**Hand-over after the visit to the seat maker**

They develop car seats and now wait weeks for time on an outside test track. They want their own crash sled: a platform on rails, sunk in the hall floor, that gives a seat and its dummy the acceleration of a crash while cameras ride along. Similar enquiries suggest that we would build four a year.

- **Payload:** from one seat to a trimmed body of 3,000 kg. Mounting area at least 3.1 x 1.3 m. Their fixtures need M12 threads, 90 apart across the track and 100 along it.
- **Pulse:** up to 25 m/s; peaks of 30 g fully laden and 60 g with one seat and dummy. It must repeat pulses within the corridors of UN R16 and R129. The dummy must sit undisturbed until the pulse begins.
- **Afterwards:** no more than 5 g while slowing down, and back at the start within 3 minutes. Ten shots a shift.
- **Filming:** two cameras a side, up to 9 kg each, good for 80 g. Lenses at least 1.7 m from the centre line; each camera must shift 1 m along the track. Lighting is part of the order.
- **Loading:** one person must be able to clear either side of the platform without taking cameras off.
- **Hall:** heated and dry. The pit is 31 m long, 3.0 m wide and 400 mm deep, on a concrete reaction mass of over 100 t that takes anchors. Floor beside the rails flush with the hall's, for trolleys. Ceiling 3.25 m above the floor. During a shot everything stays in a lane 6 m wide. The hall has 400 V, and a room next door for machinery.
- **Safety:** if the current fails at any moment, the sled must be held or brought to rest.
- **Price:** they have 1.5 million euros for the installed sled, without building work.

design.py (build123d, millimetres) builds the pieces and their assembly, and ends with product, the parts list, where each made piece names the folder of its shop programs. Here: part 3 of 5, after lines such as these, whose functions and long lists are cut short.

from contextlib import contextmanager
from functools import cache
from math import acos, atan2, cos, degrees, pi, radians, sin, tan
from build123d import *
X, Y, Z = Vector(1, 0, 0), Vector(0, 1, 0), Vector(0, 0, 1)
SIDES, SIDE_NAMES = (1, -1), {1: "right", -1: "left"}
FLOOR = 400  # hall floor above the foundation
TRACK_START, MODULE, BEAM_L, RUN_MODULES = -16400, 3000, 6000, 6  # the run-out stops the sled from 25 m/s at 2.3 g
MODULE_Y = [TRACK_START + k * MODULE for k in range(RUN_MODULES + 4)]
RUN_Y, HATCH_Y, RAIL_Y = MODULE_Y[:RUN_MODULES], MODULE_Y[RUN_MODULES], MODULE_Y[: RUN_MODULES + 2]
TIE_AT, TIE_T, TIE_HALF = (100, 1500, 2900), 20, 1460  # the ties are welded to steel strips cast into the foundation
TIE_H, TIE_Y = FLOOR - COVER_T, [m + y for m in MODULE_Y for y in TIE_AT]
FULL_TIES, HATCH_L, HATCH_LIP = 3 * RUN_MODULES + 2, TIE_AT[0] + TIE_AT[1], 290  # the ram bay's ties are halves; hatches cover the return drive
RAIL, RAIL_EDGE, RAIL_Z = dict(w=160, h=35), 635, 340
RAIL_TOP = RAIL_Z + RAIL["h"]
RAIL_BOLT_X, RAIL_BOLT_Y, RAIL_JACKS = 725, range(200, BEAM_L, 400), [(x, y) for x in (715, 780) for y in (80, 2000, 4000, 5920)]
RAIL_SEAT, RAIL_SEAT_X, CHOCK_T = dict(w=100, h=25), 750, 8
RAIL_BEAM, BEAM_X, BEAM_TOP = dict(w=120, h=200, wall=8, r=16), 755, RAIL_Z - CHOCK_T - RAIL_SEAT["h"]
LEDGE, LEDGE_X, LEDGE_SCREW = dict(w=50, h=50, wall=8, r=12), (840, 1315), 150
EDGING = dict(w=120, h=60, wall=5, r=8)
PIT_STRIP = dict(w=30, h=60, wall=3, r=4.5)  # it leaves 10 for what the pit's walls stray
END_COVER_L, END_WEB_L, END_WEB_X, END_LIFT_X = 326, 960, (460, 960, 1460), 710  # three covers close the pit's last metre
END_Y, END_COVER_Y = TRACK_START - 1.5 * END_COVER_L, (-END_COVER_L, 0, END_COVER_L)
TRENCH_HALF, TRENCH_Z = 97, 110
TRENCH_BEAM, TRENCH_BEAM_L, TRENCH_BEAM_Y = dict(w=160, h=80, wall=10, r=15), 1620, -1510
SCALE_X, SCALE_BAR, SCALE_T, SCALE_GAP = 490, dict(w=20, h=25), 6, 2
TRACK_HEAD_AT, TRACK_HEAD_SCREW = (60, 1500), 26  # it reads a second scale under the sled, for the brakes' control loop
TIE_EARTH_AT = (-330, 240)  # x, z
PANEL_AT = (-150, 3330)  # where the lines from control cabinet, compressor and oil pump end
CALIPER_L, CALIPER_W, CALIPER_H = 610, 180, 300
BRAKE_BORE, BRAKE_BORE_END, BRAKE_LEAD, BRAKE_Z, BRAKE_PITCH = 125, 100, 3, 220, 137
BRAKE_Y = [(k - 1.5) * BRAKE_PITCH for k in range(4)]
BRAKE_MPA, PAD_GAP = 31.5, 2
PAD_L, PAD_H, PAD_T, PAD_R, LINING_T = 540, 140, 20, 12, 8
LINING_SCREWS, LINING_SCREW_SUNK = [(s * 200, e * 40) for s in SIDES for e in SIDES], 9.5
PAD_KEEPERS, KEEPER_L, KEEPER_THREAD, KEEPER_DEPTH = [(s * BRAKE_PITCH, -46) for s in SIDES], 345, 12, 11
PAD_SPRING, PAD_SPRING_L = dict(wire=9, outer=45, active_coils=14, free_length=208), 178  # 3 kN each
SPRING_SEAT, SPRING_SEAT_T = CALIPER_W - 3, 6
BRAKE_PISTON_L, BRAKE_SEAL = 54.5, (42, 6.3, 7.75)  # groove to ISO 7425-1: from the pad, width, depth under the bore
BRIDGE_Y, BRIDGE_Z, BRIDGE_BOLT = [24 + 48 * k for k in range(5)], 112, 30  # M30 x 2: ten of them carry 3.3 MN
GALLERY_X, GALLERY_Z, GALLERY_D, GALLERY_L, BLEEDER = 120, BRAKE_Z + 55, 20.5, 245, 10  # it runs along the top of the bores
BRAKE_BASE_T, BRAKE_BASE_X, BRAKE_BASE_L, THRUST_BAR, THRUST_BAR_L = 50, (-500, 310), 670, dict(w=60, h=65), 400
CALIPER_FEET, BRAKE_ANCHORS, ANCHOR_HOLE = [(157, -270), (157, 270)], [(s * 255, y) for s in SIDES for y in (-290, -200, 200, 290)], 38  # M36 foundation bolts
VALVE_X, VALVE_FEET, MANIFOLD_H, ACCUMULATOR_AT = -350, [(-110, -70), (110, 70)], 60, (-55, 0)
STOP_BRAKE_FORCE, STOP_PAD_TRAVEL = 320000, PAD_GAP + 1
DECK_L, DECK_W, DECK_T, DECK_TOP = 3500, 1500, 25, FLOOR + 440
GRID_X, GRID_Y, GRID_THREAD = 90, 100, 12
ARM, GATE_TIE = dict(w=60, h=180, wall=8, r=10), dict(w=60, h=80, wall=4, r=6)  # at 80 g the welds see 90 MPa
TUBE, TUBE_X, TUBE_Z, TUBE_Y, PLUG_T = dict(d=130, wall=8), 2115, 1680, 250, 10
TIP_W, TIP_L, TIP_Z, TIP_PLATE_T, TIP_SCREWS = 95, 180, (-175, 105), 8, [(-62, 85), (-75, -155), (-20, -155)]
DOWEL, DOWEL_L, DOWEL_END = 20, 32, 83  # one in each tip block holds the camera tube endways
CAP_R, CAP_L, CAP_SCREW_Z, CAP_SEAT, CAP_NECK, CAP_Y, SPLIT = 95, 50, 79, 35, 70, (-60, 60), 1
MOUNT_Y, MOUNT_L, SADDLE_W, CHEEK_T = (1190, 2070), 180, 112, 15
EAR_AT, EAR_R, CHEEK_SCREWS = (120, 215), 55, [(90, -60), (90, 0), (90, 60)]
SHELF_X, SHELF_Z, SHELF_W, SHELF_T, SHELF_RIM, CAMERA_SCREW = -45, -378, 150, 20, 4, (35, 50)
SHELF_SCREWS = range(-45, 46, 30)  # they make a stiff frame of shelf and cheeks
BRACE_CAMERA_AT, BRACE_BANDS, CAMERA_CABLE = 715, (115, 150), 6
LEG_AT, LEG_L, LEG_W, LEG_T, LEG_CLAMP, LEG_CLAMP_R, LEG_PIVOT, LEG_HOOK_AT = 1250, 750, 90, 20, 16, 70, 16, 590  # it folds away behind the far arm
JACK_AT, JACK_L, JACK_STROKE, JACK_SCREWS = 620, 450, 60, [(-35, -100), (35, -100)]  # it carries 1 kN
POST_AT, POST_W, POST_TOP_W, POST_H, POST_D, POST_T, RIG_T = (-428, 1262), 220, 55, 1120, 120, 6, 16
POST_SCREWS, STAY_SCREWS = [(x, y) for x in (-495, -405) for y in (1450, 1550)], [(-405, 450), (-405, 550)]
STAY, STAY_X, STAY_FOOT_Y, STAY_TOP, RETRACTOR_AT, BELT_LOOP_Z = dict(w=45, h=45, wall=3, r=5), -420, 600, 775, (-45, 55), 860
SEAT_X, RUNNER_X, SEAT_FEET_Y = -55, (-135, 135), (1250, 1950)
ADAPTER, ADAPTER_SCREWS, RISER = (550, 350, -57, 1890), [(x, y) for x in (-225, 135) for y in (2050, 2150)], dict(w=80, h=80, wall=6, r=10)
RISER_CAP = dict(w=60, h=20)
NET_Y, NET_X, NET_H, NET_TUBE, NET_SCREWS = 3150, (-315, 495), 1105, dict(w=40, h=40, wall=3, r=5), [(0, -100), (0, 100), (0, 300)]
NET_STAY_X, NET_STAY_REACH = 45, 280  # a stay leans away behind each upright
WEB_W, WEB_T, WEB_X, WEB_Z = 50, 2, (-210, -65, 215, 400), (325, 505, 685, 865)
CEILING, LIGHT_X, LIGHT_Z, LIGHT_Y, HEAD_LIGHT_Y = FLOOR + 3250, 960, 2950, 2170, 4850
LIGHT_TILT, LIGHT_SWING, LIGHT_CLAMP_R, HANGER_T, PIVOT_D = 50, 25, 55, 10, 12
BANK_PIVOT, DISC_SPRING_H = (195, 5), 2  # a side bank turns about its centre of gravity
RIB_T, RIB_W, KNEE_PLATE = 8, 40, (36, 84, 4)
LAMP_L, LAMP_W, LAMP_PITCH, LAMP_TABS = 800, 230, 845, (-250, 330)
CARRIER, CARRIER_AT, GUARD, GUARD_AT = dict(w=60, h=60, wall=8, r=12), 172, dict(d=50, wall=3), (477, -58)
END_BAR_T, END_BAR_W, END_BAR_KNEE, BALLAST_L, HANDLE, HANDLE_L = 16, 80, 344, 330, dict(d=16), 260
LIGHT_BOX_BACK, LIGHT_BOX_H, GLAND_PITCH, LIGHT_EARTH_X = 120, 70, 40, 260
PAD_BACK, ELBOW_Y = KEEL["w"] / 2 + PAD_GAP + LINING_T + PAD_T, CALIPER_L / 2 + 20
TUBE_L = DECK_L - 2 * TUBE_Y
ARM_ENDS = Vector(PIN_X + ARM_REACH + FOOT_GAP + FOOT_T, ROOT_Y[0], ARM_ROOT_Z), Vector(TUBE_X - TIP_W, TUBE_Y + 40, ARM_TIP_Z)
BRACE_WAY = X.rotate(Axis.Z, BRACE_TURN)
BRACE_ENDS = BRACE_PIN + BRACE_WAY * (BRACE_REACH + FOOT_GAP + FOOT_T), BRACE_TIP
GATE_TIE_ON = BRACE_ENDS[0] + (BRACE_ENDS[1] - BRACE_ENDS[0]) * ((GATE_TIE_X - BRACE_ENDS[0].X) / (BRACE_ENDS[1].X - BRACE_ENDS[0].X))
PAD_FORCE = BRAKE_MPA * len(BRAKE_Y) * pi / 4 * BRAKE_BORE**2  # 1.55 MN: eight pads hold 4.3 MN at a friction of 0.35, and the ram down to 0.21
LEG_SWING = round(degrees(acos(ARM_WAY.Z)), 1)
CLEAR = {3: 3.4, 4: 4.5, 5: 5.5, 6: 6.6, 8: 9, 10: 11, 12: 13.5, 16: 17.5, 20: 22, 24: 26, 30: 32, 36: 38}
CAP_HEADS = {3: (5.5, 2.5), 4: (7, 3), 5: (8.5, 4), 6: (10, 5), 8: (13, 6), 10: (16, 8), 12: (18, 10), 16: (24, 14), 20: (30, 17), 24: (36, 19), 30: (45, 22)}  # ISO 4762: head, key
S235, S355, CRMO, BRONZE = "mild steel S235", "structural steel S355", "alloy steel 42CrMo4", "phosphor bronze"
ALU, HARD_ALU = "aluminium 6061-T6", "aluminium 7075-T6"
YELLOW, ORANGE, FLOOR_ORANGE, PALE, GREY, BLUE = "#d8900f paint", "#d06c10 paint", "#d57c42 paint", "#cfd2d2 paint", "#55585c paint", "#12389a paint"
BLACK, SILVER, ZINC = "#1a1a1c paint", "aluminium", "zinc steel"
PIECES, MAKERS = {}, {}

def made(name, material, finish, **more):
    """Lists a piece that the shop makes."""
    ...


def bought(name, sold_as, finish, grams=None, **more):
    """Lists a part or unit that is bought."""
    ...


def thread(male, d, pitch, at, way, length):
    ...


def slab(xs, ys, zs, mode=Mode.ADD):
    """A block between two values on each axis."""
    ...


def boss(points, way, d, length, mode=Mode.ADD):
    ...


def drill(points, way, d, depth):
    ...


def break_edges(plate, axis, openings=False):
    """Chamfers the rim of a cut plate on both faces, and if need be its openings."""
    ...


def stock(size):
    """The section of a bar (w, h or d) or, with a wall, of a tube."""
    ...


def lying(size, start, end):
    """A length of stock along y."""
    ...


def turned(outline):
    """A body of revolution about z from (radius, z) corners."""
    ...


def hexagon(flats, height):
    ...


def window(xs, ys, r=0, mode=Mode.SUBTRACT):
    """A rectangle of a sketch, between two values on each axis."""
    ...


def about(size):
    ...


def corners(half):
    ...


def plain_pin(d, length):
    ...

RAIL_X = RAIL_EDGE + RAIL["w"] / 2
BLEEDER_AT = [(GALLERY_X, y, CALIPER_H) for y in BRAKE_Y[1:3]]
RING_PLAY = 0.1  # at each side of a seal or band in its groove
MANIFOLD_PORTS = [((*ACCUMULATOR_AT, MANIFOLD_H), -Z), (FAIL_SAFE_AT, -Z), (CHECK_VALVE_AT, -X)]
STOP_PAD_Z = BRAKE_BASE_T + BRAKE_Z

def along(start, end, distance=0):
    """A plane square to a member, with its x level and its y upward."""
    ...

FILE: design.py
def strut(start, end, root=X, hand=1):
    """A gate tube about its own middle. Its root end is cut square to `root`, its tip square to the sled's x."""
    frame, length = along(start, end), (end - start).length
    with BuildPart() as tube:
        extrude(stock(ARM), length / 2 + ARM["h"], both=True)
        for s, face in ((-1, root), (1, X)):
            split(bisect_by=Plane((0, 0, s * length / 2), z_dir=Vector(hand * frame.x_dir.dot(face), frame.y_dir.dot(face), frame.z_dir.dot(face)) * -s))
    return tube.part


@made("Arm", ALU, YELLOW)
def make_arm():
    return strut(*ARM_ENDS)


@made("Brace", ALU, YELLOW)
def make_brace():
    return strut(*BRACE_ENDS, BRACE_WAY)


@made("Mirrored brace", ALU, YELLOW)
def make_mirrored_brace():
    return strut(*BRACE_ENDS, BRACE_WAY, -1)


@made("Gate tie", ALU, YELLOW)
def make_gate_tie():
    face = along(*BRACE_ENDS).x_dir  # the brace's side toward the middle of the gate
    half = DECK_L / 2 - GATE_TIE_ON.Y - ARM["w"] / 2 / face.Y
    with BuildPart() as tie:
        lying(GATE_TIE, -half - 100, half + 100)
        for s in SIDES:
            split(bisect_by=Plane((0, -s * half, 0), z_dir=(face.X, s * face.Y, 0)))
    return tie.part


def cap_screws(x):
    return [(x, y, s * CAP_SCREW_Z) for y in CAP_Y for s in SIDES]


@bought("Tube dowel", f"ISO2338 {DOWEL}x{DOWEL_L}", "steel")
def make_tube_dowel():
    return plain_pin(DOWEL, DOWEL_L)


@made("Tip block", ALU, YELLOW)
def make_tip_block():
    with BuildPart() as block:
        slab((-TIP_W, -SPLIT), about(TIP_L), TIP_Z)
        drill([(0, -TIP_L / 2, 0)], Y, TUBE["d"], TIP_L)
        drill([(-TIP_W / 2, -TIP_L / 2, -128)], Y, 40, TIP_L)
        drill(cap_screws(-SPLIT), -X, 10, 28)
        drill([(0, 0, 0)], -X, DOWEL, DOWEL_END + 2)
        for s in SIDES:
            drill([(x, s * TIP_L / 2, z) for x, z in TIP_SCREWS], Y * -s, 8, 20)
    return block.part


@made("Tip plate", ALU, "#e0c010 paint")
def make_tip_plate():
    """Covers the block's end and carries a target."""
    with BuildPart() as plate:
        with BuildSketch(Plane.XZ):
            window((-TIP_W, -SPLIT), TIP_Z, 3, Mode.ADD)
        extrude(amount=TIP_PLATE_T / 2, both=True)
        drill([(x, -TIP_PLATE_T / 2, z) for x, z in TIP_SCREWS], Y, CLEAR[8], TIP_PLATE_T)
    return plate.part


@made("Camera tube", ALU, BLACK)
def make_camera_tube():
    with BuildPart() as tube:
        lying(TUBE, *about(TUBE_L - 2 * PLUG_T))
        drill([(0, y, 0) for y in about(TUBE_L - TIP_L)], -X, DOWEL + 0.5, TUBE["d"] / 2)  # marked off from the welded gate
    return tube.part


@made("Tube plug", ALU, BLACK)
def make_tube_plug():
    r, pilot = TUBE["d"] / 2 - 0.5, TUBE["d"] / 2 - TUBE["wall"] - 0.3
    with BuildPart() as plug:
        turned([(0, 0), (r - 2, 0), (r, 2), (r, PLUG_T), (pilot, PLUG_T), (pilot, PLUG_T + 9), (pilot - 1, PLUG_T + 10), (0, PLUG_T + 10)])
        drill([(0, 0, 0)], Z, 6, PLUG_T + 10)  # vent
    return plug.part


@made("Clamp cap", ALU, BLACK)
def make_clamp_cap():
    with BuildPart() as cap:
        with BuildSketch(Plane.XZ):
            Circle(CAP_R)
            Circle(TUBE["d"] / 2, mode=Mode.SUBTRACT)
            window((-CAP_R, SPLIT), about(2 * CAP_R))
            for s in SIDES:
                window((CAP_SEAT, CAP_R), (s * CAP_NECK, s * CAP_R))
        extrude(amount=CAP_L / 2, both=True)
        drill([(SPLIT, 0, s * CAP_SCREW_Z) for s in SIDES], X, CLEAR[10], CAP_SEAT)
    return cap.part


@made("Mount saddle", ALU, BLACK)
def make_mount_saddle():
    with BuildPart() as saddle:
        slab((SPLIT, SADDLE_W), about(MOUNT_L), about(2 * CAP_R))
        drill([(0, -MOUNT_L / 2, 0)], Y, TUBE["d"], MOUNT_L)
        drill(cap_screws(SPLIT), X, 10, 28)
        for s in SIDES:
            drill([(x, s * MOUNT_L / 2, z) for x, z in CHEEK_SCREWS], Y * -s, 10, 28)
    return saddle.part


@made("Mount cheek", HARD_ALU, BLACK)
def make_mount_cheek():
    """Hangs the camera under the tube; the ear above is the handle and carries the target."""
    (x, z), low = EAR_AT, SHELF_Z - SHELF_T / 2 - SHELF_RIM
    with BuildPart() as cheek:
        with BuildSketch(Plane.XZ) as face:
            Polygon((x - EAR_R, z), (x - EAR_R, 0), (10, -90), (-70, -225), (SHELF_X - 70, -290), (SHELF_X - 70, low), (SHELF_X + 65, low), (150, -150), (x + EAR_R + 8, 40), (x + EAR_R, z), align=None)
            fillet(face.vertices().filter_by(lambda v: v.Y < z - 1), 12)
            with Locations(EAR_AT):
                Circle(EAR_R)
                Circle(10, mode=Mode.SUBTRACT)
            Circle(TUBE["d"] / 2 + 5, mode=Mode.SUBTRACT)
        extrude(amount=CHEEK_T / 2, both=True)
        break_edges(cheek, Axis.Y)
        drill([(a, -CHEEK_T / 2, b) for a, b in CHEEK_SCREWS], Y, CLEAR[10], CHEEK_T)
        drill([(SHELF_X + a, -CHEEK_T / 2, SHELF_Z) for a in SHELF_SCREWS], Y, CLEAR[8], CHEEK_T)
    return cheek.part


def camera_screws(z):
    return [(a * CAMERA_SCREW[0], b * CAMERA_SCREW[1], z) for a, b in corners(1)]


@made("Camera shelf", ALU, BLACK)
def make_camera_shelf():
    with BuildPart() as shelf:
        Box(SHELF_W, MOUNT_L, SHELF_T)
        drill(camera_screws(SHELF_T / 2), -Z, CLEAR[8], SHELF_T)
        for s in SIDES:
            drill([(x, s * MOUNT_L / 2, 0) for x in SHELF_SCREWS], Y * -s, 8, 22)
    return shelf.part


CAMERA_H = 140


@bought("Camera", "high-speed camera 100 g with caged lens, 24 V 24 W", "black plastic", 4500, threads=[thread(False, 8, 1.25, p, Z, 14) for p in camera_screws(0)])
def make_camera():
    with BuildPart() as camera:
        slab((-45, 65), about(150), (0, CAMERA_H))
        fillet(camera.edges().filter_by(Axis.X), 10)
        slab((-105, -95), about(150), (0, CAMERA_H))
        drill([(-105, 0, CAMERA_H / 2)], X, 100, 10)
        boss([(-45, y, CAMERA_H / 2 + z) for y, z in corners(56)], -X, 14, 50)
        boss([(-45, 0, CAMERA_H / 2)], -X, 72, 48)
        drill([(-93, 0, CAMERA_H / 2)], X, 58, 5)
        drill(camera_screws(0), Z, 8, 14)
    return camera.part


BIGHT_W, BIGHT_H = 28, CAMERA_CABLE + 3


def band(size, wide, thick=2):
    """A band round a gate tube, with a bight on top for cables or a camera's foot."""
    with BuildSketch() as loop:
        for grow, mode in ((thick, Mode.ADD), (0, Mode.SUBTRACT)):
            RectangleRounded(size["w"] + 2 * grow, size["h"] + 2 * grow, size["r"] + grow, mode=mode)
            with Locations((0, size["h"] / 2)):
                RectangleRounded(BIGHT_W + 2 * grow, 2 * (BIGHT_H + grow), 4 + grow, mode=mode)
    extrude(loop.sketch, wide / 2, both=True)


@bought("Arm strap", "hook-and-loop strap 28 wide", "black fabric", 20, material="fabric")
def make_arm_strap():
    with BuildPart() as strap:
        band(ARM, 28)
    return strap.part


@bought("Tie strap", "hook-and-loop strap 20 wide", "black fabric", 10, material="fabric")
def make_tie_strap():
    with BuildPart() as strap:
        band(GATE_TIE, 20)
    return strap.part


@bought("Band clamp", "stainless band clamp 20 x 0.8", "blackened steel", 70, material="stainless steel 304", flexible=True)
def make_band_clamp():
    with BuildPart() as clamp:
        band(ARM, 20, 0.8)
    return clamp.part


@bought("Brace camera", "compact camera 100 g on a foot, 24 V 12 W", "black plastic", 1400)
def make_brace_camera():
    frame = along(*BRACE_ENDS)
    up, top = Vector(0, frame.y_dir.Z, frame.z_dir.Z), Vector(0, ARM["h"] / 2, 0)
    with BuildPart() as camera:
        boss([top - up * 25], up, 100, 115)
        boss([top + up * 90], up, 76, 42)
        fillet(camera.edges().filter_by(GeomType.CIRCLE).sort_by(Axis(top, up))[-1], 18)
        with BuildSketch():
            with Locations(top):
                RectangleRounded(BIGHT_W, 2 * BIGHT_H, 4)
        extrude(amount=BRACE_BANDS[-1] + 15)
        slab(about(200), (0, top.Y), about(400), Mode.SUBTRACT)
    return camera.part


# The leg and its fittings lie as on the arm: z along it, y upward, and their thickness about x = 0.
LEG_CLAMP_AT = LEG_CLAMP_R * sin(radians(LEG_SWING / 2)), LEG_CLAMP_R * cos(radians(LEG_SWING / 2))


@made("Leg plate", ALU, YELLOW)
def make_leg_plate():
    with BuildPart() as plate:
        with BuildSketch(Plane.YZ):
            window(about(120), (-50, LEG_CLAMP_R + 25), 6, Mode.ADD)
        extrude(amount=LEG_T / 2, both=True)
        drill([(-LEG_T / 2, 0, 0)], X, 12, LEG_T)
        drill([(-LEG_T / 2, *LEG_CLAMP_AT)], X, LEG_CLAMP, LEG_T)
    return plate.part


@made("Leg hook", ALU, YELLOW)
def make_leg_hook():
    """Holds the folded leg against the shot."""
    with BuildPart() as hook:
        with BuildSketch() as face:
            window((-1.5 * LEG_T, 2 * LEG_T), (-15, ARM["h"] / 2 - ARM["r"]), mode=Mode.ADD)
            window(about(LEG_T + 1), (-15, LEG_W / 2 + 1))
            chamfer(face.vertices().group_by(Axis.Y)[0].sort_by(Axis.X)[1:], 5)
        extrude(amount=LEG_T / 2, both=True)
    return hook.part


@made("Gate leg", ALU, YELLOW)
def make_gate_leg():
    """The ends of its slot stop it folded and upright; the screw in the slot clamps it."""
    with BuildPart() as leg:
        with BuildSketch(Plane.YZ):
            window(about(LEG_W), (-LEG_L, LEG_CLAMP_R), 6, Mode.ADD)
            arc = Edge.make_circle(LEG_CLAMP_R, start_angle=90 - LEG_SWING / 2, end_angle=90 + LEG_SWING / 2)
            SlotArc(arc, 50)
            SlotArc(arc, LEG_CLAMP + 0.4, mode=Mode.SUBTRACT)
        extrude(amount=LEG_T / 2, both=True)
        break_edges(leg, Axis.X)
        drill([(-LEG_T / 2, 0, 0)], X, LEG_PIVOT, LEG_T)
        drill([(-LEG_T / 2, y, z - JACK_AT) for y, z in JACK_SCREWS], X, 10, LEG_T)
    return leg.part


@bought("Leg pivot", "shoulder screw 16 x 20, M12", "blackened steel", 80, threads=[thread(True, 12, 1.75, (0, 0, 0), -Z, 18)])
def make_leg_pivot():
    r, shoulder = LEG_PIVOT / 2 - 0.04, LEG_T + 0.25
    with BuildPart() as screw:
        turned([(0, -18), (6, -18), (6, 0), (r, 0), (r, shoulder), (12, shoulder), (12, shoulder + 11), (0, shoulder + 11)])
        socket_hole(8, shoulder + 11, 6)
    return screw.part


GATE_JACK, JACK_X = "bolt-on jockey wheel 125 with side-wind screw jack, self-locking, 2 kN", 30


@bought("Gate jack", GATE_JACK, ZINC, 1900)
def make_gate_jack():
    with BuildPart() as jack:
        slab((0, 8), about(LEG_W), (-125, -75))
        boss([(JACK_X, 0, 0)], -Z, 48, 290)
        boss([(JACK_X, 0, -25)], X, 12, 40)  # the crank turns
        slab((JACK_X + 34, JACK_X + 40), about(16), (-105, -17))
        boss([(JACK_X + 40, 0, -95)], X, 18, 40)
        drill([(JACK_X, 0, -290)], Z, 38.1, 10)
        drill([(JACK_X, 0, -280)], Z, 43.1, JACK_STROKE + 60)
        drill([(0, y, z) for y, z in JACK_SCREWS], X, CLEAR[10], 8)
    return jack.part


@bought("Jack wheel", GATE_JACK, "dark grey paint", 1500)
def make_jack_wheel():
    axle = 62.5 - JACK_L
    with BuildPart() as castor:
        boss([(JACK_X, 0, JACK_STROKE - 280)], Z, 43, 60)
        boss([(JACK_X, 0, JACK_STROKE - 280)], -Z, 38, JACK_STROKE + 30)
        slab((JACK_X - 26, JACK_X + 26), about(44), (axle - 15, -310))
        slab((JACK_X - 21, JACK_X + 21), about(44), (axle - 15, -318), Mode.SUBTRACT)
        boss([(JACK_X - 26, 0, axle)], X, 16, 52)
        boss([(JACK_X - 18, 0, axle)], X, 125, 36)  # it rolls and swivels
    return castor.part


# ---------------------------------------------------------------- seat rig


def rig_plate(xs, ys, screws):
    """A foot with clearance holes on the deck's M12 grid."""
    with BuildPart() as plate:
        with BuildSketch():
            window(xs, ys, 6, Mode.ADD)
        extrude(amount=RIG_T)
        break_edges(plate, Axis.Z)
        drill([(x, y, 0) for x, y in screws], Z, CLEAR[GRID_THREAD], RIG_T)
    return plate.part


@made("Post base", S355, ORANGE)
def make_post_base():
    return rig_plate(about(POST_W + 10), (-5, 320), [(x - POST_AT[0], y - POST_AT[1]) for x, y in POST_SCREWS])


POST_RISE = POST_H - RIG_T
POST_LEAN = degrees(atan2(POST_W - POST_TOP_W, POST_RISE))
POST_SIDE, POST_SLOPE = (dict(w=thick, h=POST_D - 2 * POST_T) for thick in (2 * POST_T, POST_T))

@made("Post face", S355, ORANGE)
def make_post_face():
    half = POST_W / 2
    with BuildPart() as face:
        with BuildSketch(Plane.XZ):
            Polygon((-half, 0), (half, 0), (half, POST_RISE), (half - POST_TOP_W, POST_RISE), align=None)
        extrude(amount=POST_T / 2, both=True)
        break_edges(face, Axis.Y)
    return face.part


@made("Post side", S355, ORANGE)
def make_post_side():
    with BuildPart() as side:
        extrude(stock(POST_SIDE), POST_RISE)
        drill([(-POST_SIDE["w"] / 2, 0, BELT_LOOP_Z)], X, 10, POST_SIDE["w"])
    return side.part


@made("Post slope", S355, ORANGE)
def make_post_slope():
    lean = radians(POST_LEAN)
    with BuildPart() as side:
        extrude(stock(POST_SLOPE).translate((0, 0, -10)), POST_RISE + 40)
        for s, z in ((1, 0), (-1, POST_RISE / cos(lean))):
            split(bisect_by=Plane((0, 0, z), z_dir=(-s * sin(lean), 0, s * cos(lean))))
    return side.part


@made("Stay head", S355, "#b0560e paint")
def make_stay_head():
    with BuildPart() as plate:
        with BuildSketch(Plane.XZ):
            RectangleRounded(140, 175, 6)
        extrude(amount=RIG_T)
        break_edges(plate, Axis.Y)
        drill([(RETRACTOR_AT[0], 0, RETRACTOR_AT[1])], -Y, 10, RIG_T)
    return plate.part


STAY_ENDS = Vector(STAY_X, STAY_FOOT_Y, DECK_TOP + RIG_T), Vector(STAY_X, POST_AT[1] - RIG_T, DECK_TOP + STAY_TOP)


@made("Stay", S355, "#f09a18 paint")
def make_stay():
    frame, length = along(*STAY_ENDS), (STAY_ENDS[1] - STAY_ENDS[0]).length
    with BuildPart() as stay:
        extrude(stock(STAY).translate((0, 0, -50)), length + 100)
        split(bisect_by=Plane((0, 0, 0), z_dir=(0, frame.y_dir.Z, frame.z_dir.Z)))
        split(bisect_by=Plane((0, 0, length), z_dir=(0, -frame.y_dir.Y, -frame.z_dir.Y)))
        drill([(0, -STAY["h"] / 2, 100)], Y, 5, STAY["wall"])  # vent
    return stay.part


@made("Stay foot", S355, "#f09a18 paint")
def make_stay_foot():
    return rig_plate(about(160), (-190, 55), [(x - STAY_X, y - STAY_FOOT_Y) for x, y in STAY_SCREWS])


@bought("Belt retractor", "seat belt retractor", "light grey paint", 700, prop=True)
def make_belt_retractor():
    with BuildPart() as retractor:
        slab(about(36), (0, 4), (-20, 50))
        slab((-40, 45), (0, 70), (40, 115))
        boss([(-40, 35, 78)], -X, 66, 14)
        drill([(0, 0, 0)], Y, CLEAR[10], 4)
    return retractor.part


@bought("Belt loop", "seat belt pillar loop", "chrome", 150, prop=True)
def make_belt_loop():
    with BuildPart() as loop:
        with BuildSketch(Plane.YZ):
            Polygon((-16, 18), (-42, -45), (-42, -72), (42, -72), (42, -45), (16, 18), align=None)
            with Locations((0, -55)):
                SlotOverall(60, 10, mode=Mode.SUBTRACT)
            Circle(CLEAR[10] / 2, mode=Mode.SUBTRACT)
        extrude(amount=8)
    return loop.part


@made("Seat adapter", S355, "#4a4628 paint")
def make_seat_adapter():
    wide, long, x0, y0 = ADAPTER
    return rig_plate(about(wide), (0, long), [(x - x0, y - y0) for x, y in ADAPTER_SCREWS])


@made("Seat riser", S355, "#4a4628 paint")
def make_seat_riser():
    with BuildPart() as riser:
        lying(RISER, *about(ADAPTER[0] - 40))
    return riser.part


@made("Riser cap", S355, "#4a4628 paint")
def make_riser_cap():
    with BuildPart() as cap:
        lying(RISER_CAP, *about(ADAPTER[0] - 60))
        drill([(0, ADAPTER[2] - x, RISER_CAP["h"] / 2) for x in RUNNER_X], -Z, 12, RISER_CAP["h"])
    return cap.part


SEAT, RUNNER_Z, RUNNER_H = "car front seat with its runners", RIG_T + RISER["h"] + RISER_CAP["h"], 38
SEAT_BACK = [(175, 330, 70, 290), (200, 385, 110, 285), (270, 430, 140, 270), (400, 435, 150, 230), (540, 410, 135, 180), (640, 365, 110, 140), (680, 300, 70, 125)]  # z, width, depth, y
HEADREST = [(725, 160, 70, 125), (745, 192, 105, 125), (810, 188, 115, 120), (885, 155, 95, 110), (915, 115, 55, 105)]
CUSHION = [(150, 380, 440, 520), (175, 440, 500, 520), (250, 450, 520, 520), (290, 400, 460, 525)]


@bought("Seat", SEAT, "#c2b6a6 fabric", 14000, prop=True)
def make_seat():
    with BuildPart() as seat:
        for rows in (SEAT_BACK, HEADREST, CUSHION):
            for z, wide, deep, y in rows:
                with BuildSketch(Plane((0, y, z))):
                    RectangleRounded(wide, deep, min(0.42 * deep, 90))
            loft()
        boss([(x, 125, 660) for x in about(110)], Z, 12, 85)
    return seat.part


@bought("Seat runner", SEAT, "#55565e paint", 2500, prop=True)
def make_seat_runner():
    front, top = SEAT_FEET_Y[1] - SEAT_FEET_Y[0], RUNNER_Z + RUNNER_H
    with BuildPart() as runner:
        with BuildSketch(Plane.YZ):
            Polygon((-25, 0), (70, 0), (200, 40), (300, RUNNER_Z), (front + 25, RUNNER_Z), (front + 25, RUNNER_Z + 8), (front - 25, RUNNER_Z + 8), (front - 45, top), (240, top), (180, 70), (50, 8), (-25, 8), align=None)
        extrude(amount=17, both=True)
        drill([(0, 0, 0), (0, front, RUNNER_Z)], Z, CLEAR[12], 8)
    return runner.part


@bought("Lashing ring", "bolt-on lashing ring M12, 10 kN", "blackened steel", 320)
def make_lashing_ring():
    with BuildPart() as eye:
        boss([(0, 0, 0)], Z, 40, RIG_T)
        with Locations((-50, 0, 7)):
            Torus(34, 6)
        drill([(0, 0, 0)], Z, CLEAR[GRID_THREAD], RIG_T)
    return eye.part


@made("Net foot", S355, "#d2b048 paint")
def make_net_foot():
    return rig_plate(about(150), (-125, 325), NET_SCREWS)


NET_RISE, NET_SPAN = NET_H - RIG_T - NET_TUBE["h"], NET_X[1] - NET_X[0]


@made("Net upright", S355, "#d2b048 paint")
def make_net_upright():
    with BuildPart() as upright:
        extrude(stock(NET_TUBE), NET_RISE)
        drill([(0, NET_TUBE["h"] / 2, 40)], -Y, 5, NET_TUBE["wall"])  # vent
    return upright.part


NET_STAY_ENDS = Vector(0, NET_STAY_REACH, 0), Vector(0, 0, NET_RISE)


@made("Net stay", S355, "#d2b048 paint")
def make_net_stay():
    frame, length = along(*NET_STAY_ENDS), (NET_STAY_ENDS[1] - NET_STAY_ENDS[0]).length
    with BuildPart() as stay:
        extrude(stock(NET_TUBE).translate((0, 0, -20)), length + 40)
        for s, z in ((1, 0), (-1, length)):
            split(bisect_by=Plane((0, 0, z), z_dir=(0, s * frame.y_dir.Z, s * frame.z_dir.Z)))
        drill([(0, -NET_TUBE["h"] / 2, 60)], Y, 5, NET_TUBE["wall"])  # vent
    return stay.part


@made("Net bar", S355, "#d2b048 paint")
def make_net_bar():
    with BuildPart() as bar:
        lying(NET_TUBE, *about(NET_SPAN + NET_TUBE["w"]))
    return bar.part


@bought("Catch net", "cargo net of polyester webbing 50, with end loops", "#1c48b4 fabric", 1500, material="fabric")
def make_catch_net():
    tube, bar = NET_TUBE["w"], NET_H - NET_TUBE["h"] / 2
    loop, front = tube + 2 * WEB_T, (-tube / 2 - WEB_T, -tube / 2)
    with BuildPart() as net:
        for z in WEB_Z:
            slab(NET_X, front, (z - WEB_W / 2, z + WEB_W / 2))
            with Locations(*[(x, 0, z) for x in NET_X]):
                Box(loop, loop, WEB_W)
                Box(tube, tube, WEB_W, mode=Mode.SUBTRACT)
        for x in WEB_X:
            slab((x - WEB_W / 2, x + WEB_W / 2), front, (40, bar))
            with Locations((x, 0, bar)):
                Box(WEB_W, loop, loop)
                Box(WEB_W, tube, tube, mode=Mode.SUBTRACT)
    return net.part


# ---------------------------------------------------------------- lights; a bank's frame has its pivot on y and shines toward -z


@made("Ceiling plate", S355, GREY)
def make_ceiling_plate():
    with BuildPart() as plate:
        with BuildSketch():
            RectangleRounded(160, 100, 10)
            with GridLocations(110, 0, 2, 1):
                Circle(CLEAR[12] / 2, mode=Mode.SUBTRACT)
        extrude(amount=-HANGER_T)
    return plate.part


def clamp_slot(at, angle):
    """The arc in which a light's clamp screw runs."""
    return Pos(*at) * Edge.make_circle(LIGHT_CLAMP_R, start_angle=angle - LIGHT_SWING, end_angle=angle + LIGHT_SWING)


@made("Hanger", S355, GREY)
def make_hanger():
    arc = clamp_slot((0, 0), -LIGHT_TILT)
    with BuildPart() as hanger:
        with BuildSketch(Plane.XZ):
            window(about(25), (0, CEILING - HANGER_T - LIGHT_Z), mode=Mode.ADD)
            Circle(34)
            SlotArc(arc, 36)
            Polygon((0, 0), tuple(arc @ 0)[:2], tuple(arc @ 1)[:2], align=None)
            SlotArc(arc, 10.2, mode=Mode.SUBTRACT)
        extrude(amount=HANGER_T / 2, both=True)
        break_edges(hanger, Axis.Y)
        drill([(0, -HANGER_T / 2, 0)], Y, PIVOT_D, HANGER_T)
    return hanger.part


@made("Bank hanger", S355, GREY)
def make_bank_hanger():
    with BuildPart() as hanger:
        with BuildSketch(Plane.XZ):
            window(about(25), (0, CEILING - HANGER_T - LIGHT_Z), mode=Mode.ADD)
            Circle(28)
        extrude(amount=HANGER_T / 2, both=True)
        break_edges(hanger, Axis.Y)
    return hanger.part


BANK_CLAMP = BANK_PIVOT[0] - LIGHT_CLAMP_R, BANK_PIVOT[1]


@made("Hanger arm", S355, BLUE)
def make_hanger_arm():
    """Lies along a side bank's end bar, from the hanger to the pivot."""
    with BuildPart() as arm:
        with BuildSketch(Plane.XZ):
            SlotCenterPoint((BANK_PIVOT[0] / 2, 0), (0, 0), END_BAR_W)
            SlotArc(clamp_slot(BANK_PIVOT, 180), 10.2, mode=Mode.SUBTRACT)
        extrude(amount=HANGER_T / 2, both=True)
        drill([(BANK_PIVOT[0], -HANGER_T / 2, BANK_PIVOT[1])], Y, PIVOT_D, HANGER_T)
    return arm.part


@made("Bank rib", ALU, "#141c48 paint")
def make_bank_rib():
    """Holds the guard between two lamps."""
    with BuildPart() as rib:
        with BuildSketch(Plane.XZ):
            root, (x, z), half = CARRIER_AT + CARRIER["w"] / 2, GUARD_AT, RIB_W / 2
            Polygon((root, -half), (x, z - half), (x, z + half), (root, half), align=None)
            with Locations(GUARD_AT):
                Circle(END_BAR_W / 2 + 5)
                Circle(GUARD["d"] / 2 + 0.2, mode=Mode.SUBTRACT)
        extrude(amount=RIB_T / 2, both=True)
    return rib.part


@made("Knee plate", ALU, SILVER)
def make_knee_plate():
    wide, long, thick = KNEE_PLATE
    with BuildPart() as plate:
        with BuildSketch(Plane.XZ):
            RectangleRounded(wide, long, 8)
            Circle(CLEAR[8] / 2, mode=Mode.SUBTRACT)
        extrude(amount=thick / 2, both=True)
    return plate.part


@made("End bar", ALU, BLUE)
def make_end_bar():
    with BuildPart() as bar:
        with BuildSketch(Plane.XZ):
            for a, b in (((0, 0), (END_BAR_KNEE, 0)), ((END_BAR_KNEE, 0), GUARD_AT)):
                SlotCenterPoint(((a[0] + b[0]) / 2, (a[1] + b[1]) / 2), b, END_BAR_W)
            with Locations((CARRIER_AT, 0), GUARD_AT):
                Circle(6, mode=Mode.SUBTRACT)  # cable way and vent
        extrude(amount=END_BAR_T / 2, both=True)
        drill([(x, -END_BAR_T / 2, 0) for x in (0, LIGHT_CLAMP_R)], Y, 10, END_BAR_T)
        drill([(x, -END_BAR_T / 2, z) for x, z in (BANK_PIVOT, BANK_CLAMP)], Y, 10, END_BAR_T)
        drill([(END_BAR_KNEE, -END_BAR_T / 2, 0)], Y, 8, END_BAR_T)
        drill([(LIGHT_EARTH_X, 0, END_BAR_W / 2)], -Z, 8, 22)
    return bar.part


PIVOT_L, PIVOT_THREAD_L = HANGER_T + DISC_SPRING_H, 14


@bought("Friction washer", "disc spring 34 x 12.3 x 1.5, free height 2.5, DIN 2093", "blackened steel", 9, material="spring steel")
def make_friction_washer():
    """It presses with 1.6 kN, so that a light stays put while its clamp screws are slack."""
    with BuildPart() as disc:
        turned([(17, 0), (17, 1.5), (7, DISC_SPRING_H), (6.15, DISC_SPRING_H), (6.15, DISC_SPRING_H - 1.5), (16, 0)])
    return disc.part


@bought("Pivot screw", "shoulder screw 12 x 12, M10", "blackened steel", 30, threads=[thread(True, 10, 1.5, (0, 0, 0), -Z, PIVOT_THREAD_L)])
def make_pivot_screw():
    r = PIVOT_D / 2 - 0.04
    with BuildPart() as screw:
        turned([(0, -PIVOT_THREAD_L), (5, -PIVOT_THREAD_L), (5, 0), (r, 0), (r, PIVOT_L), (9, PIVOT_L), (9, PIVOT_L + 9), (0, PIVOT_L + 9)])
        socket_hole(6, PIVOT_L + 9, 5)
    return screw.part


def lamp_places(bays, rows):
    """Lamps on a carrier, whose back is z = 0: the upper row is the lower one turned round."""
    return [Pos(0, (k - (bays - 1) / 2) * LAMP_PITCH, 0) * Rot(0, 0, 180 * row) for k in range(bays) for row in range(rows)]


def carrier(bays, rows):
    with BuildPart() as tube:
        lying(CARRIER, *about(bays * LAMP_PITCH))
        drill([(lamp * Pos(0, y, CARRIER["h"] / 2)).position for lamp in lamp_places(bays, rows) for y in LAMP_TABS], -Z, 8, CARRIER["wall"])
    return tube.part


@made("Long carrier", ALU, BLUE)
def make_long_carrier():
    return carrier(4, 2)


@made("Short carrier", ALU, BLUE)
def make_short_carrier():
    return carrier(1, 1)


@made("Long guard", ALU, "#5a6080 paint")
def make_long_guard():
    with BuildPart() as tube:
        lying(GUARD, *about(4 * LAMP_PITCH))
    return tube.part


@made("Short guard", ALU, BLUE)
def make_short_guard():
    with BuildPart() as tube:
        lying(GUARD, *about(LAMP_PITCH))
    return tube.part


@made("Lamp cheek", ALU, BLUE)
def make_lamp_cheek():
    with BuildPart() as cheek:
        lying(CARRIER, 0, BALLAST_L)
    return cheek.part


@made("Lamp handle", ALU, BLUE)
def make_lamp_handle():
    with BuildPart() as handle:
        extrude(stock(HANDLE), HANDLE_L)
    return handle.part


@bought("Light box", "mains supply terminal box 400 V with fuses 16 A, earth bar and cable glands", "dark grey paint", 1500)
def make_light_box():
    with BuildPart() as box:
        slab(about(140), about(110), (20 - LIGHT_BOX_H, 0))
        fillet(box.edges().filter_by(Axis.Z), 10)
        boss([(k * GLAND_PITCH, 0, -LIGHT_BOX_H) for k in (-1, 0, 1)], Z, 24, 20)
    return box.part


@bought("Floodlight", "floodlight with three halogen lamps behind glass, 230 V 1500 W, with loop-through terminals", "#c4b4a4 paint", 6500)
def make_floodlight():
    near, face = CARRIER["w"] / 2 + 5, -80
    far = near + LAMP_W
    with BuildPart() as lamp:
        with BuildSketch(Plane.XZ):
            Polygon((near, face), (far, face), (far, face + 25), (far - 60, 30), (near + 40, 30), (near, 4), align=None)
        extrude(amount=LAMP_L / 2, both=True)
        with BuildSketch(Plane.XZ):  # reflector
            Polygon((near + 8, face), (far - 8, face), (far - 70, face + 45), (near + 70, face + 45), align=None)
        extrude(amount=LAMP_L / 2 - 8, both=True, mode=Mode.SUBTRACT)
        boss([(near + LAMP_W / 2, y - 70, face + 34) for y in (-250, 0, 250)], Y, 36, 140)
        for y in LAMP_TABS:
            slab((-20, near + 5), (y - 20, y + 20), (0, 4))
        drill([(0, y, 0) for y in LAMP_TABS], Z, CLEAR[8], 4)
    return lamp.part


# ---------------------------------------------------------------- standard screws
# Cap screws are class 12.9, countersunk ones and hexagon bolts 10.9. All on the ram, the brakes and the sled go in with threadlocker.


def socket_hole(size, top, depth):
    with BuildSketch(Plane.XY.offset(top)) as key:
        RegularPolygon(size / 2, 6, major_radius=False)
    extrude(key.sketch, -depth, mode=Mode.SUBTRACT)


def make_cap_screw(d, length):
    head, key = CAP_HEADS[d]
    with BuildPart() as screw:
        turned([(0, -length), (d / 2 - 0.5, -length), (d / 2, 0.5 - length), (d / 2, 0), (head / 2, 0), (head / 2, 0.9 * d), (head / 2 - 0.1 * d, d), (0, d)])
        socket_hole(key, d, 0.55 * d)
    return screw.part


def make_flat_screw(d, length):
    with BuildPart() as screw:
        turned([(0, -length), (0.4 * d, -length), (d / 2, 0.1 * d - length), (d / 2, -0.62 * d), (1.12 * d, 0), (0, 0)])
        socket_hole({8: 5, 12: 8}[d], 0, 0.44 * d)
    return screw.part


HEXAGON_HEADS = {10: (16, 6.4), 20: (30, 12.5)}  # ISO 4017: across flats, height


def make_hexagon_bolt(d, length):
    with BuildPart() as bolt:
        hexagon(*HEXAGON_HEADS[d])
        boss([(0, 0, 0)], -Z, d, length)
    return bolt.part


@bought("Rail bolt", "ISO4017 M20x65", ZINC)
def make_rail_bolt():
    return make_hexagon_bolt(20, 65)


SET_SCREW_L = 12


@bought("Set screw", f"ISO4026 M8x{SET_SCREW_L}", "blackened steel")
def make_set_screw():
    with BuildPart() as screw:
        turned([(0, -SET_SCREW_L), (2.75, -SET_SCREW_L), (4, 1.25 - SET_SCREW_L), (4, 0), (0, 0)])
        socket_hole(4, 0, 5)
    return screw.part


# ---------------------------------------------------------------- where each copy goes, in the order of assembly

PLACES, BODIES, JOINS, BENCHES = {}, {"track": []}, [], [[]]
JOINTS, STOPS, SPRINGS, DRIVES, TOOLS = [], [], [], [], []
TO_Y = Rot(90, 0, 0) * Rot(0, 180, 0)  # a ram piece's z along y, its y upward


def copies(name):
    return [place * MAKERS[name]() for place in PLACES[name]]


def every(*names):
    return [f"{name}-{k + 1}" for name in names for k in range(len(PLACES[name]))]


def place(name, places, body):
    known = PLACES.setdefault(name, [])
    names = [f"{name}-{len(known) + k + 1}" for k in range(len(places))]
    known += places
    BODIES.setdefault(body, []).extend(names)
    return names


def step(names, way, travel):
    """One step of the order: along a direction, along a list of moves, or wound on in place."""
    if isinstance(way, str):
        how = {"in_place": way}
    elif isinstance(way, list):
        how = {"path": [tuple(move) for move in way]}
    else:
        how = {"from": tuple(way), "travel": travel} if way else {}
    BENCHES[-1].append({"put": list(names), **how})


def put(name, places, body="track", way=None, travel=0, singly=False):
    names = place(name, places if isinstance(places, list) else [places], body)
    for some in [[n] for n in names] if singly else [names]:
        step(some, way, travel)
    return names


@contextmanager
def bench(group, way, travel=0):
    """What is put inside is built aside, and then goes in as one."""
    BENCHES.append([])
    yield
    steps = BENCHES.pop()
    BENCHES[-1].append({"group": group, "steps": steps})
    step(["@" + group], way, travel)


def seats(frame, points, out):
    return [frame * Plane(p, z_dir=out).location for p in points]


def screw_in(name, frame, points, out, body, travel):
    """Threaded parts at points of a frame; `out` points from the tip to the head."""
    places = seats(frame, points, out)
    return put(name, places, body, Plane(places[0]).z_dir, travel)


def screws(d, length, frame, points, out, body="track", flat=False, travel=0):
    name = f"{'Flat' if flat else 'Cap'} screw M{d}x{length}"
    if name not in PIECES:
        pitch = {24: 3, BRIDGE_BOLT: 2}.get(d)
        own = {"grams": round((length + 2 * d) * d * d * 0.0062), "threads": [thread(True, d, pitch, (0, 0, -length), Z, 2 * d + 12)]} if pitch else {}
        standard = f"socket cap screw M{d}x{pitch}x{length} class 12.9" if own else f"{'ISO10642' if flat else 'ISO4762'} M{d}x{length}"
        bought(name, standard, ZINC if flat else "blackened steel", **own)(lambda: (make_flat_screw if flat else make_cap_screw)(d, length))
    return screw_in(name, frame, points, out, body, travel or length + 2)


@cache
def extent(name):
    return MAKERS[name]().bounding_box(optimal=False)


@cache
def box_of(copy):
    name, _, number = copy.rpartition("-")
    box, frame = extent(name), Plane(PLACES[name][int(number) - 1])
    points = [tuple(frame.from_local_coords((x, y, z))) for x in (box.min.X, box.max.X) for y in (box.min.Y, box.max.Y) for z in (box.min.Z, box.max.Z)]
    return [(min(v), max(v)) for v in zip(*points)]


def join(how, some, others):
    """Joins each copy of the one list to those of the other that it meets."""
    for a in some:
        for b in others:
            laps = sorted(min(p[1], q[1]) - max(p[0], q[0]) for p, q in zip(box_of(a), box_of(b)))
            if a != b and laps[0] > -0.6 and laps[1] > 1:
                JOINS.append([a, b, how])


def joint(name, kind, on, at, axis, **more):
    JOINTS.append({"name": name, "type": kind, "on": on, "moves": name, "at": tuple(Vector(at)), "axis": tuple(axis), **more})


def stop(name, at, *between):
    STOPS.append({"joint": name, "at": at, "between": list(between)})


def sided(s, x, y, z):
    """A place on the right, or its like on the left, turned round."""
    return Pos(s * x, y, z) * Rot(0, 0, 90 - 90 * s)


def lengths(xs, z, modules):
    """Places for the track's long members, on both sides."""
    return [sided(s, x, y + BEAM_L * (s < 0), z) for s in SIDES for x in xs for y in modules[::2]]


def lay_bed():
    with bench("bed", None):
        ties = put("Cross tie", [Pos(0, y, 0) for y in TIE_Y[:FULL_TIES]])
        bay = put("Bay tie", [sided(s, 0, y, 0) for s in SIDES for y in TIE_Y[FULL_TIES:]], way=Z, travel=FLOOR)

        def members(name, xs, z, modules=MODULE_Y):
            return put(name, lengths(xs, z, modules), way=Z, travel=300, singly=True)

        trench = put("Trench beam", Pos(0, TRENCH_BEAM_Y, TRENCH_Z + TRENCH_BEAM["h"] / 2), way=Z, travel=300)
        bars = put("Scale bar", [Pos(SCALE_X, y, TIE_H - SCALE_BAR["h"] / 2) for y in RUN_Y[::2]], way=Z, travel=50, singly=True)
        beams = members("Rail beam", [BEAM_X], BEAM_TOP - RAIL_BEAM["h"] / 2, RAIL_Y)
        beds = members("Rail seat", [RAIL_SEAT_X], BEAM_TOP + RAIL_SEAT["h"] / 2, RAIL_Y)
        ledges = members("Ledge", LEDGE_X, RAIL_Z + LEDGE["h"] / 2)
        edgings = members("Edging", [TIE_HALF - EDGING["w"] / 2], RAIL_Z + EDGING["h"] / 2)
        join("weld", edgings, members("Pit strip", [TIE_HALF + PIT_STRIP["w"] / 2], RAIL_Z + PIT_STRIP["h"] / 2))
        join("weld", ties + bay, beams + ledges + edgings)
        join("weld", ties, trench + bars)
        join("weld", beams, beds)
    put("End web", [Pos(s * x, END_Y, 0) for s in SIDES for x in END_WEB_X], way=Z, travel=FLOOR)
    join("glue", beds, put("Rail chock", lengths([RAIL_SEAT_X], RAIL_Z - CHOCK_T, RAIL_Y), way="poured", singly=True))
    put("Running rail", lengths([RAIL_X], RAIL_Z + RAIL["h"] / 2, RAIL_Y), way=Z, travel=100, singly=True)
    screw_in("Rail bolt", Pos(0, 0, RAIL_TOP), [(s * RAIL_BOLT_X, m + y) for s in SIDES for m in RAIL_Y[::2] for y in RAIL_BOLT_Y], Z, "track", 70)
    screws(8, 16, Pos(0, TIE_Y[FULL_TIES - 1], 0), [(TIE_EARTH_AT[0], TIE_T / 2, TIE_EARTH_AT[1])], Y)
    put("Service panel", Pos(*PANEL_AT), way=Z, travel=FLOOR)
    head = Pos(*TRACK_HEAD_AT, TRENCH_Z)
    put("Track head", head, way=Z, travel=300)
    screws(6, 40, head, [(s * TRACK_HEAD_SCREW, 0, 30) for s in SIDES], Z)


def lay_caliper(k, y):
    base = Pos(0, y, BRAKE_BASE_T)
    halves = [sided(s, 0, y, BRAKE_BASE_T) for s in SIDES]
    with bench(f"caliper {k}", Z, FLOOR + 120):
        with bench(f"caliper base {k}", None):
            join("weld", put("Brake base", Pos(0, y, 0)), put("Thrust bar", Pos(0, y, THRUST_BAR["h"] / 2) * Rot(0, 0, 90), way=Z, travel=80))
        with bench(f"caliper jaws {k}", Z, 60):
            for s, frame in zip(SIDES, halves):
                body, pad = f"brake {k} {SIDE_NAMES[s]}", frame * Pos(PAD_BACK, 0, BRAKE_Z)

                def keepers(x):
                    return seats(frame, [(x, a, BRAKE_Z + b) for a, b in PAD_KEEPERS], X)

                with bench(body + " half", X * s if s < 0 else None, 60):
                    half = put("Caliper half", frame)
                    bores = seats(pad, [(0, b, 0) for b in BRAKE_Y], X)
                    with bench(body + " pistons", X * -s, 130):
                        pistons = put("Brake piston", bores, body)
                        join("press", pistons, put("Brake seal", [b * Pos(0, 0, BRAKE_SEAL[0] + RING_PLAY) for b in bores], body, "opened"))
                    with bench(body + " pad", X * -s, 80):
                        backing = put("Pad plate", pad, body)
                        lining = put("Brake lining", pad * Pos(-PAD_T, 0, 0), body, X * -s, 20)
                        screws(6, 16, pad, [(LINING_SCREW_SUNK - LINING_T - PAD_T, a, b) for a, b in LINING_SCREWS], -X, body)
                    put("Pad keeper", keepers(PAD_BACK - KEEPER_DEPTH + KEEPER_L), body, X * s, CALIPER_W)
                    springs = put("Pad spring", keepers(SPRING_SEAT), way=X * s, travel=PAD_SPRING_L + 40)
                    for copy, foot, top in zip(springs, keepers(SPRING_SEAT), keepers(SPRING_SEAT + PAD_SPRING_L)):
                        SPRINGS.append({"copy": copy, "from": ["track", tuple(foot.position)], "to": [body, tuple(top.position)]})
                    put("Spring seat", keepers(SPRING_SEAT + PAD_SPRING_L), body, X * s, 50)
                    put("Keeper nut", keepers(SPRING_SEAT + PAD_SPRING_L + SPRING_SEAT_T), body, X * s, 30)
                    for e in SIDES:
                        put("Hose elbow", frame * Plane((GALLERY_X, e * CALIPER_L / 2, GALLERY_Z), x_dir=-Z, z_dir=Y * e).location, way=Y * (e * s), travel=20)
                    screw_in("Bleed screw", frame, BLEEDER_AT, Z, "track", 20)
                joint(body, "slide", "track", pad.position, X * -s, range=[0, PAD_GAP])
                stop(body, 0, backing[0], half[0])
                stop(body, PAD_GAP, lining[0], "Keel-1")
                DRIVES.append({"joint": body, "by": [half[0], pistons[0]], "rated": round(PAD_FORCE), "peak": round(PAD_FORCE), "speed": 80})
            for frame in halves:
                screws(BRIDGE_BOLT, 240, frame, [(CALIPER_W, b, BRIDGE_Z) for b in BRIDGE_Y], X)
        screws(24, 340, base, [(s * a, b, CALIPER_H) for s in SIDES for a, b in CALIPER_FEET], Z)
        valve = base * Pos(VALVE_X, 0, 0)
        put("Servo valve", valve, way=Z, travel=20)
        screws(12, 80, valve, [(a, b, MANIFOLD_H) for a, b in VALVE_FEET], Z)
        for name, (at, way) in zip(("Accumulator", "Fail-safe valve", "Check valve"), MANIFOLD_PORTS):
            screw_in(name, valve, [at], -way, "track", 20)


def lay_stop_brake(k, y):
    bodies = [f"stop brake {k} {SIDE_NAMES[s]}" for s in SIDES]
    case = place("Stop brake", [Pos(0, y, 0)], "track")
    pads = [place("Stop pad", [sided(s, PAD_BACK, y, STOP_PAD_Z)], body)[0] for s, body in zip(SIDES, bodies)]
    step(case + pads, Z, FLOOR + 50)
    for s, body, pad in zip(SIDES, bodies, pads):
        joint(body, "slide", "track", (s * PAD_BACK, y, STOP_PAD_Z), X * -s, range=[0, STOP_PAD_TRAVEL])
        for at in (0, STOP_PAD_TRAVEL):
            stop(body, at, pad, *case)
        DRIVES.append({"joint": body, "by": [*case, pad], "rated": STOP_BRAKE_FORCE, "peak": STOP_BRAKE_FORCE, "speed": 10})
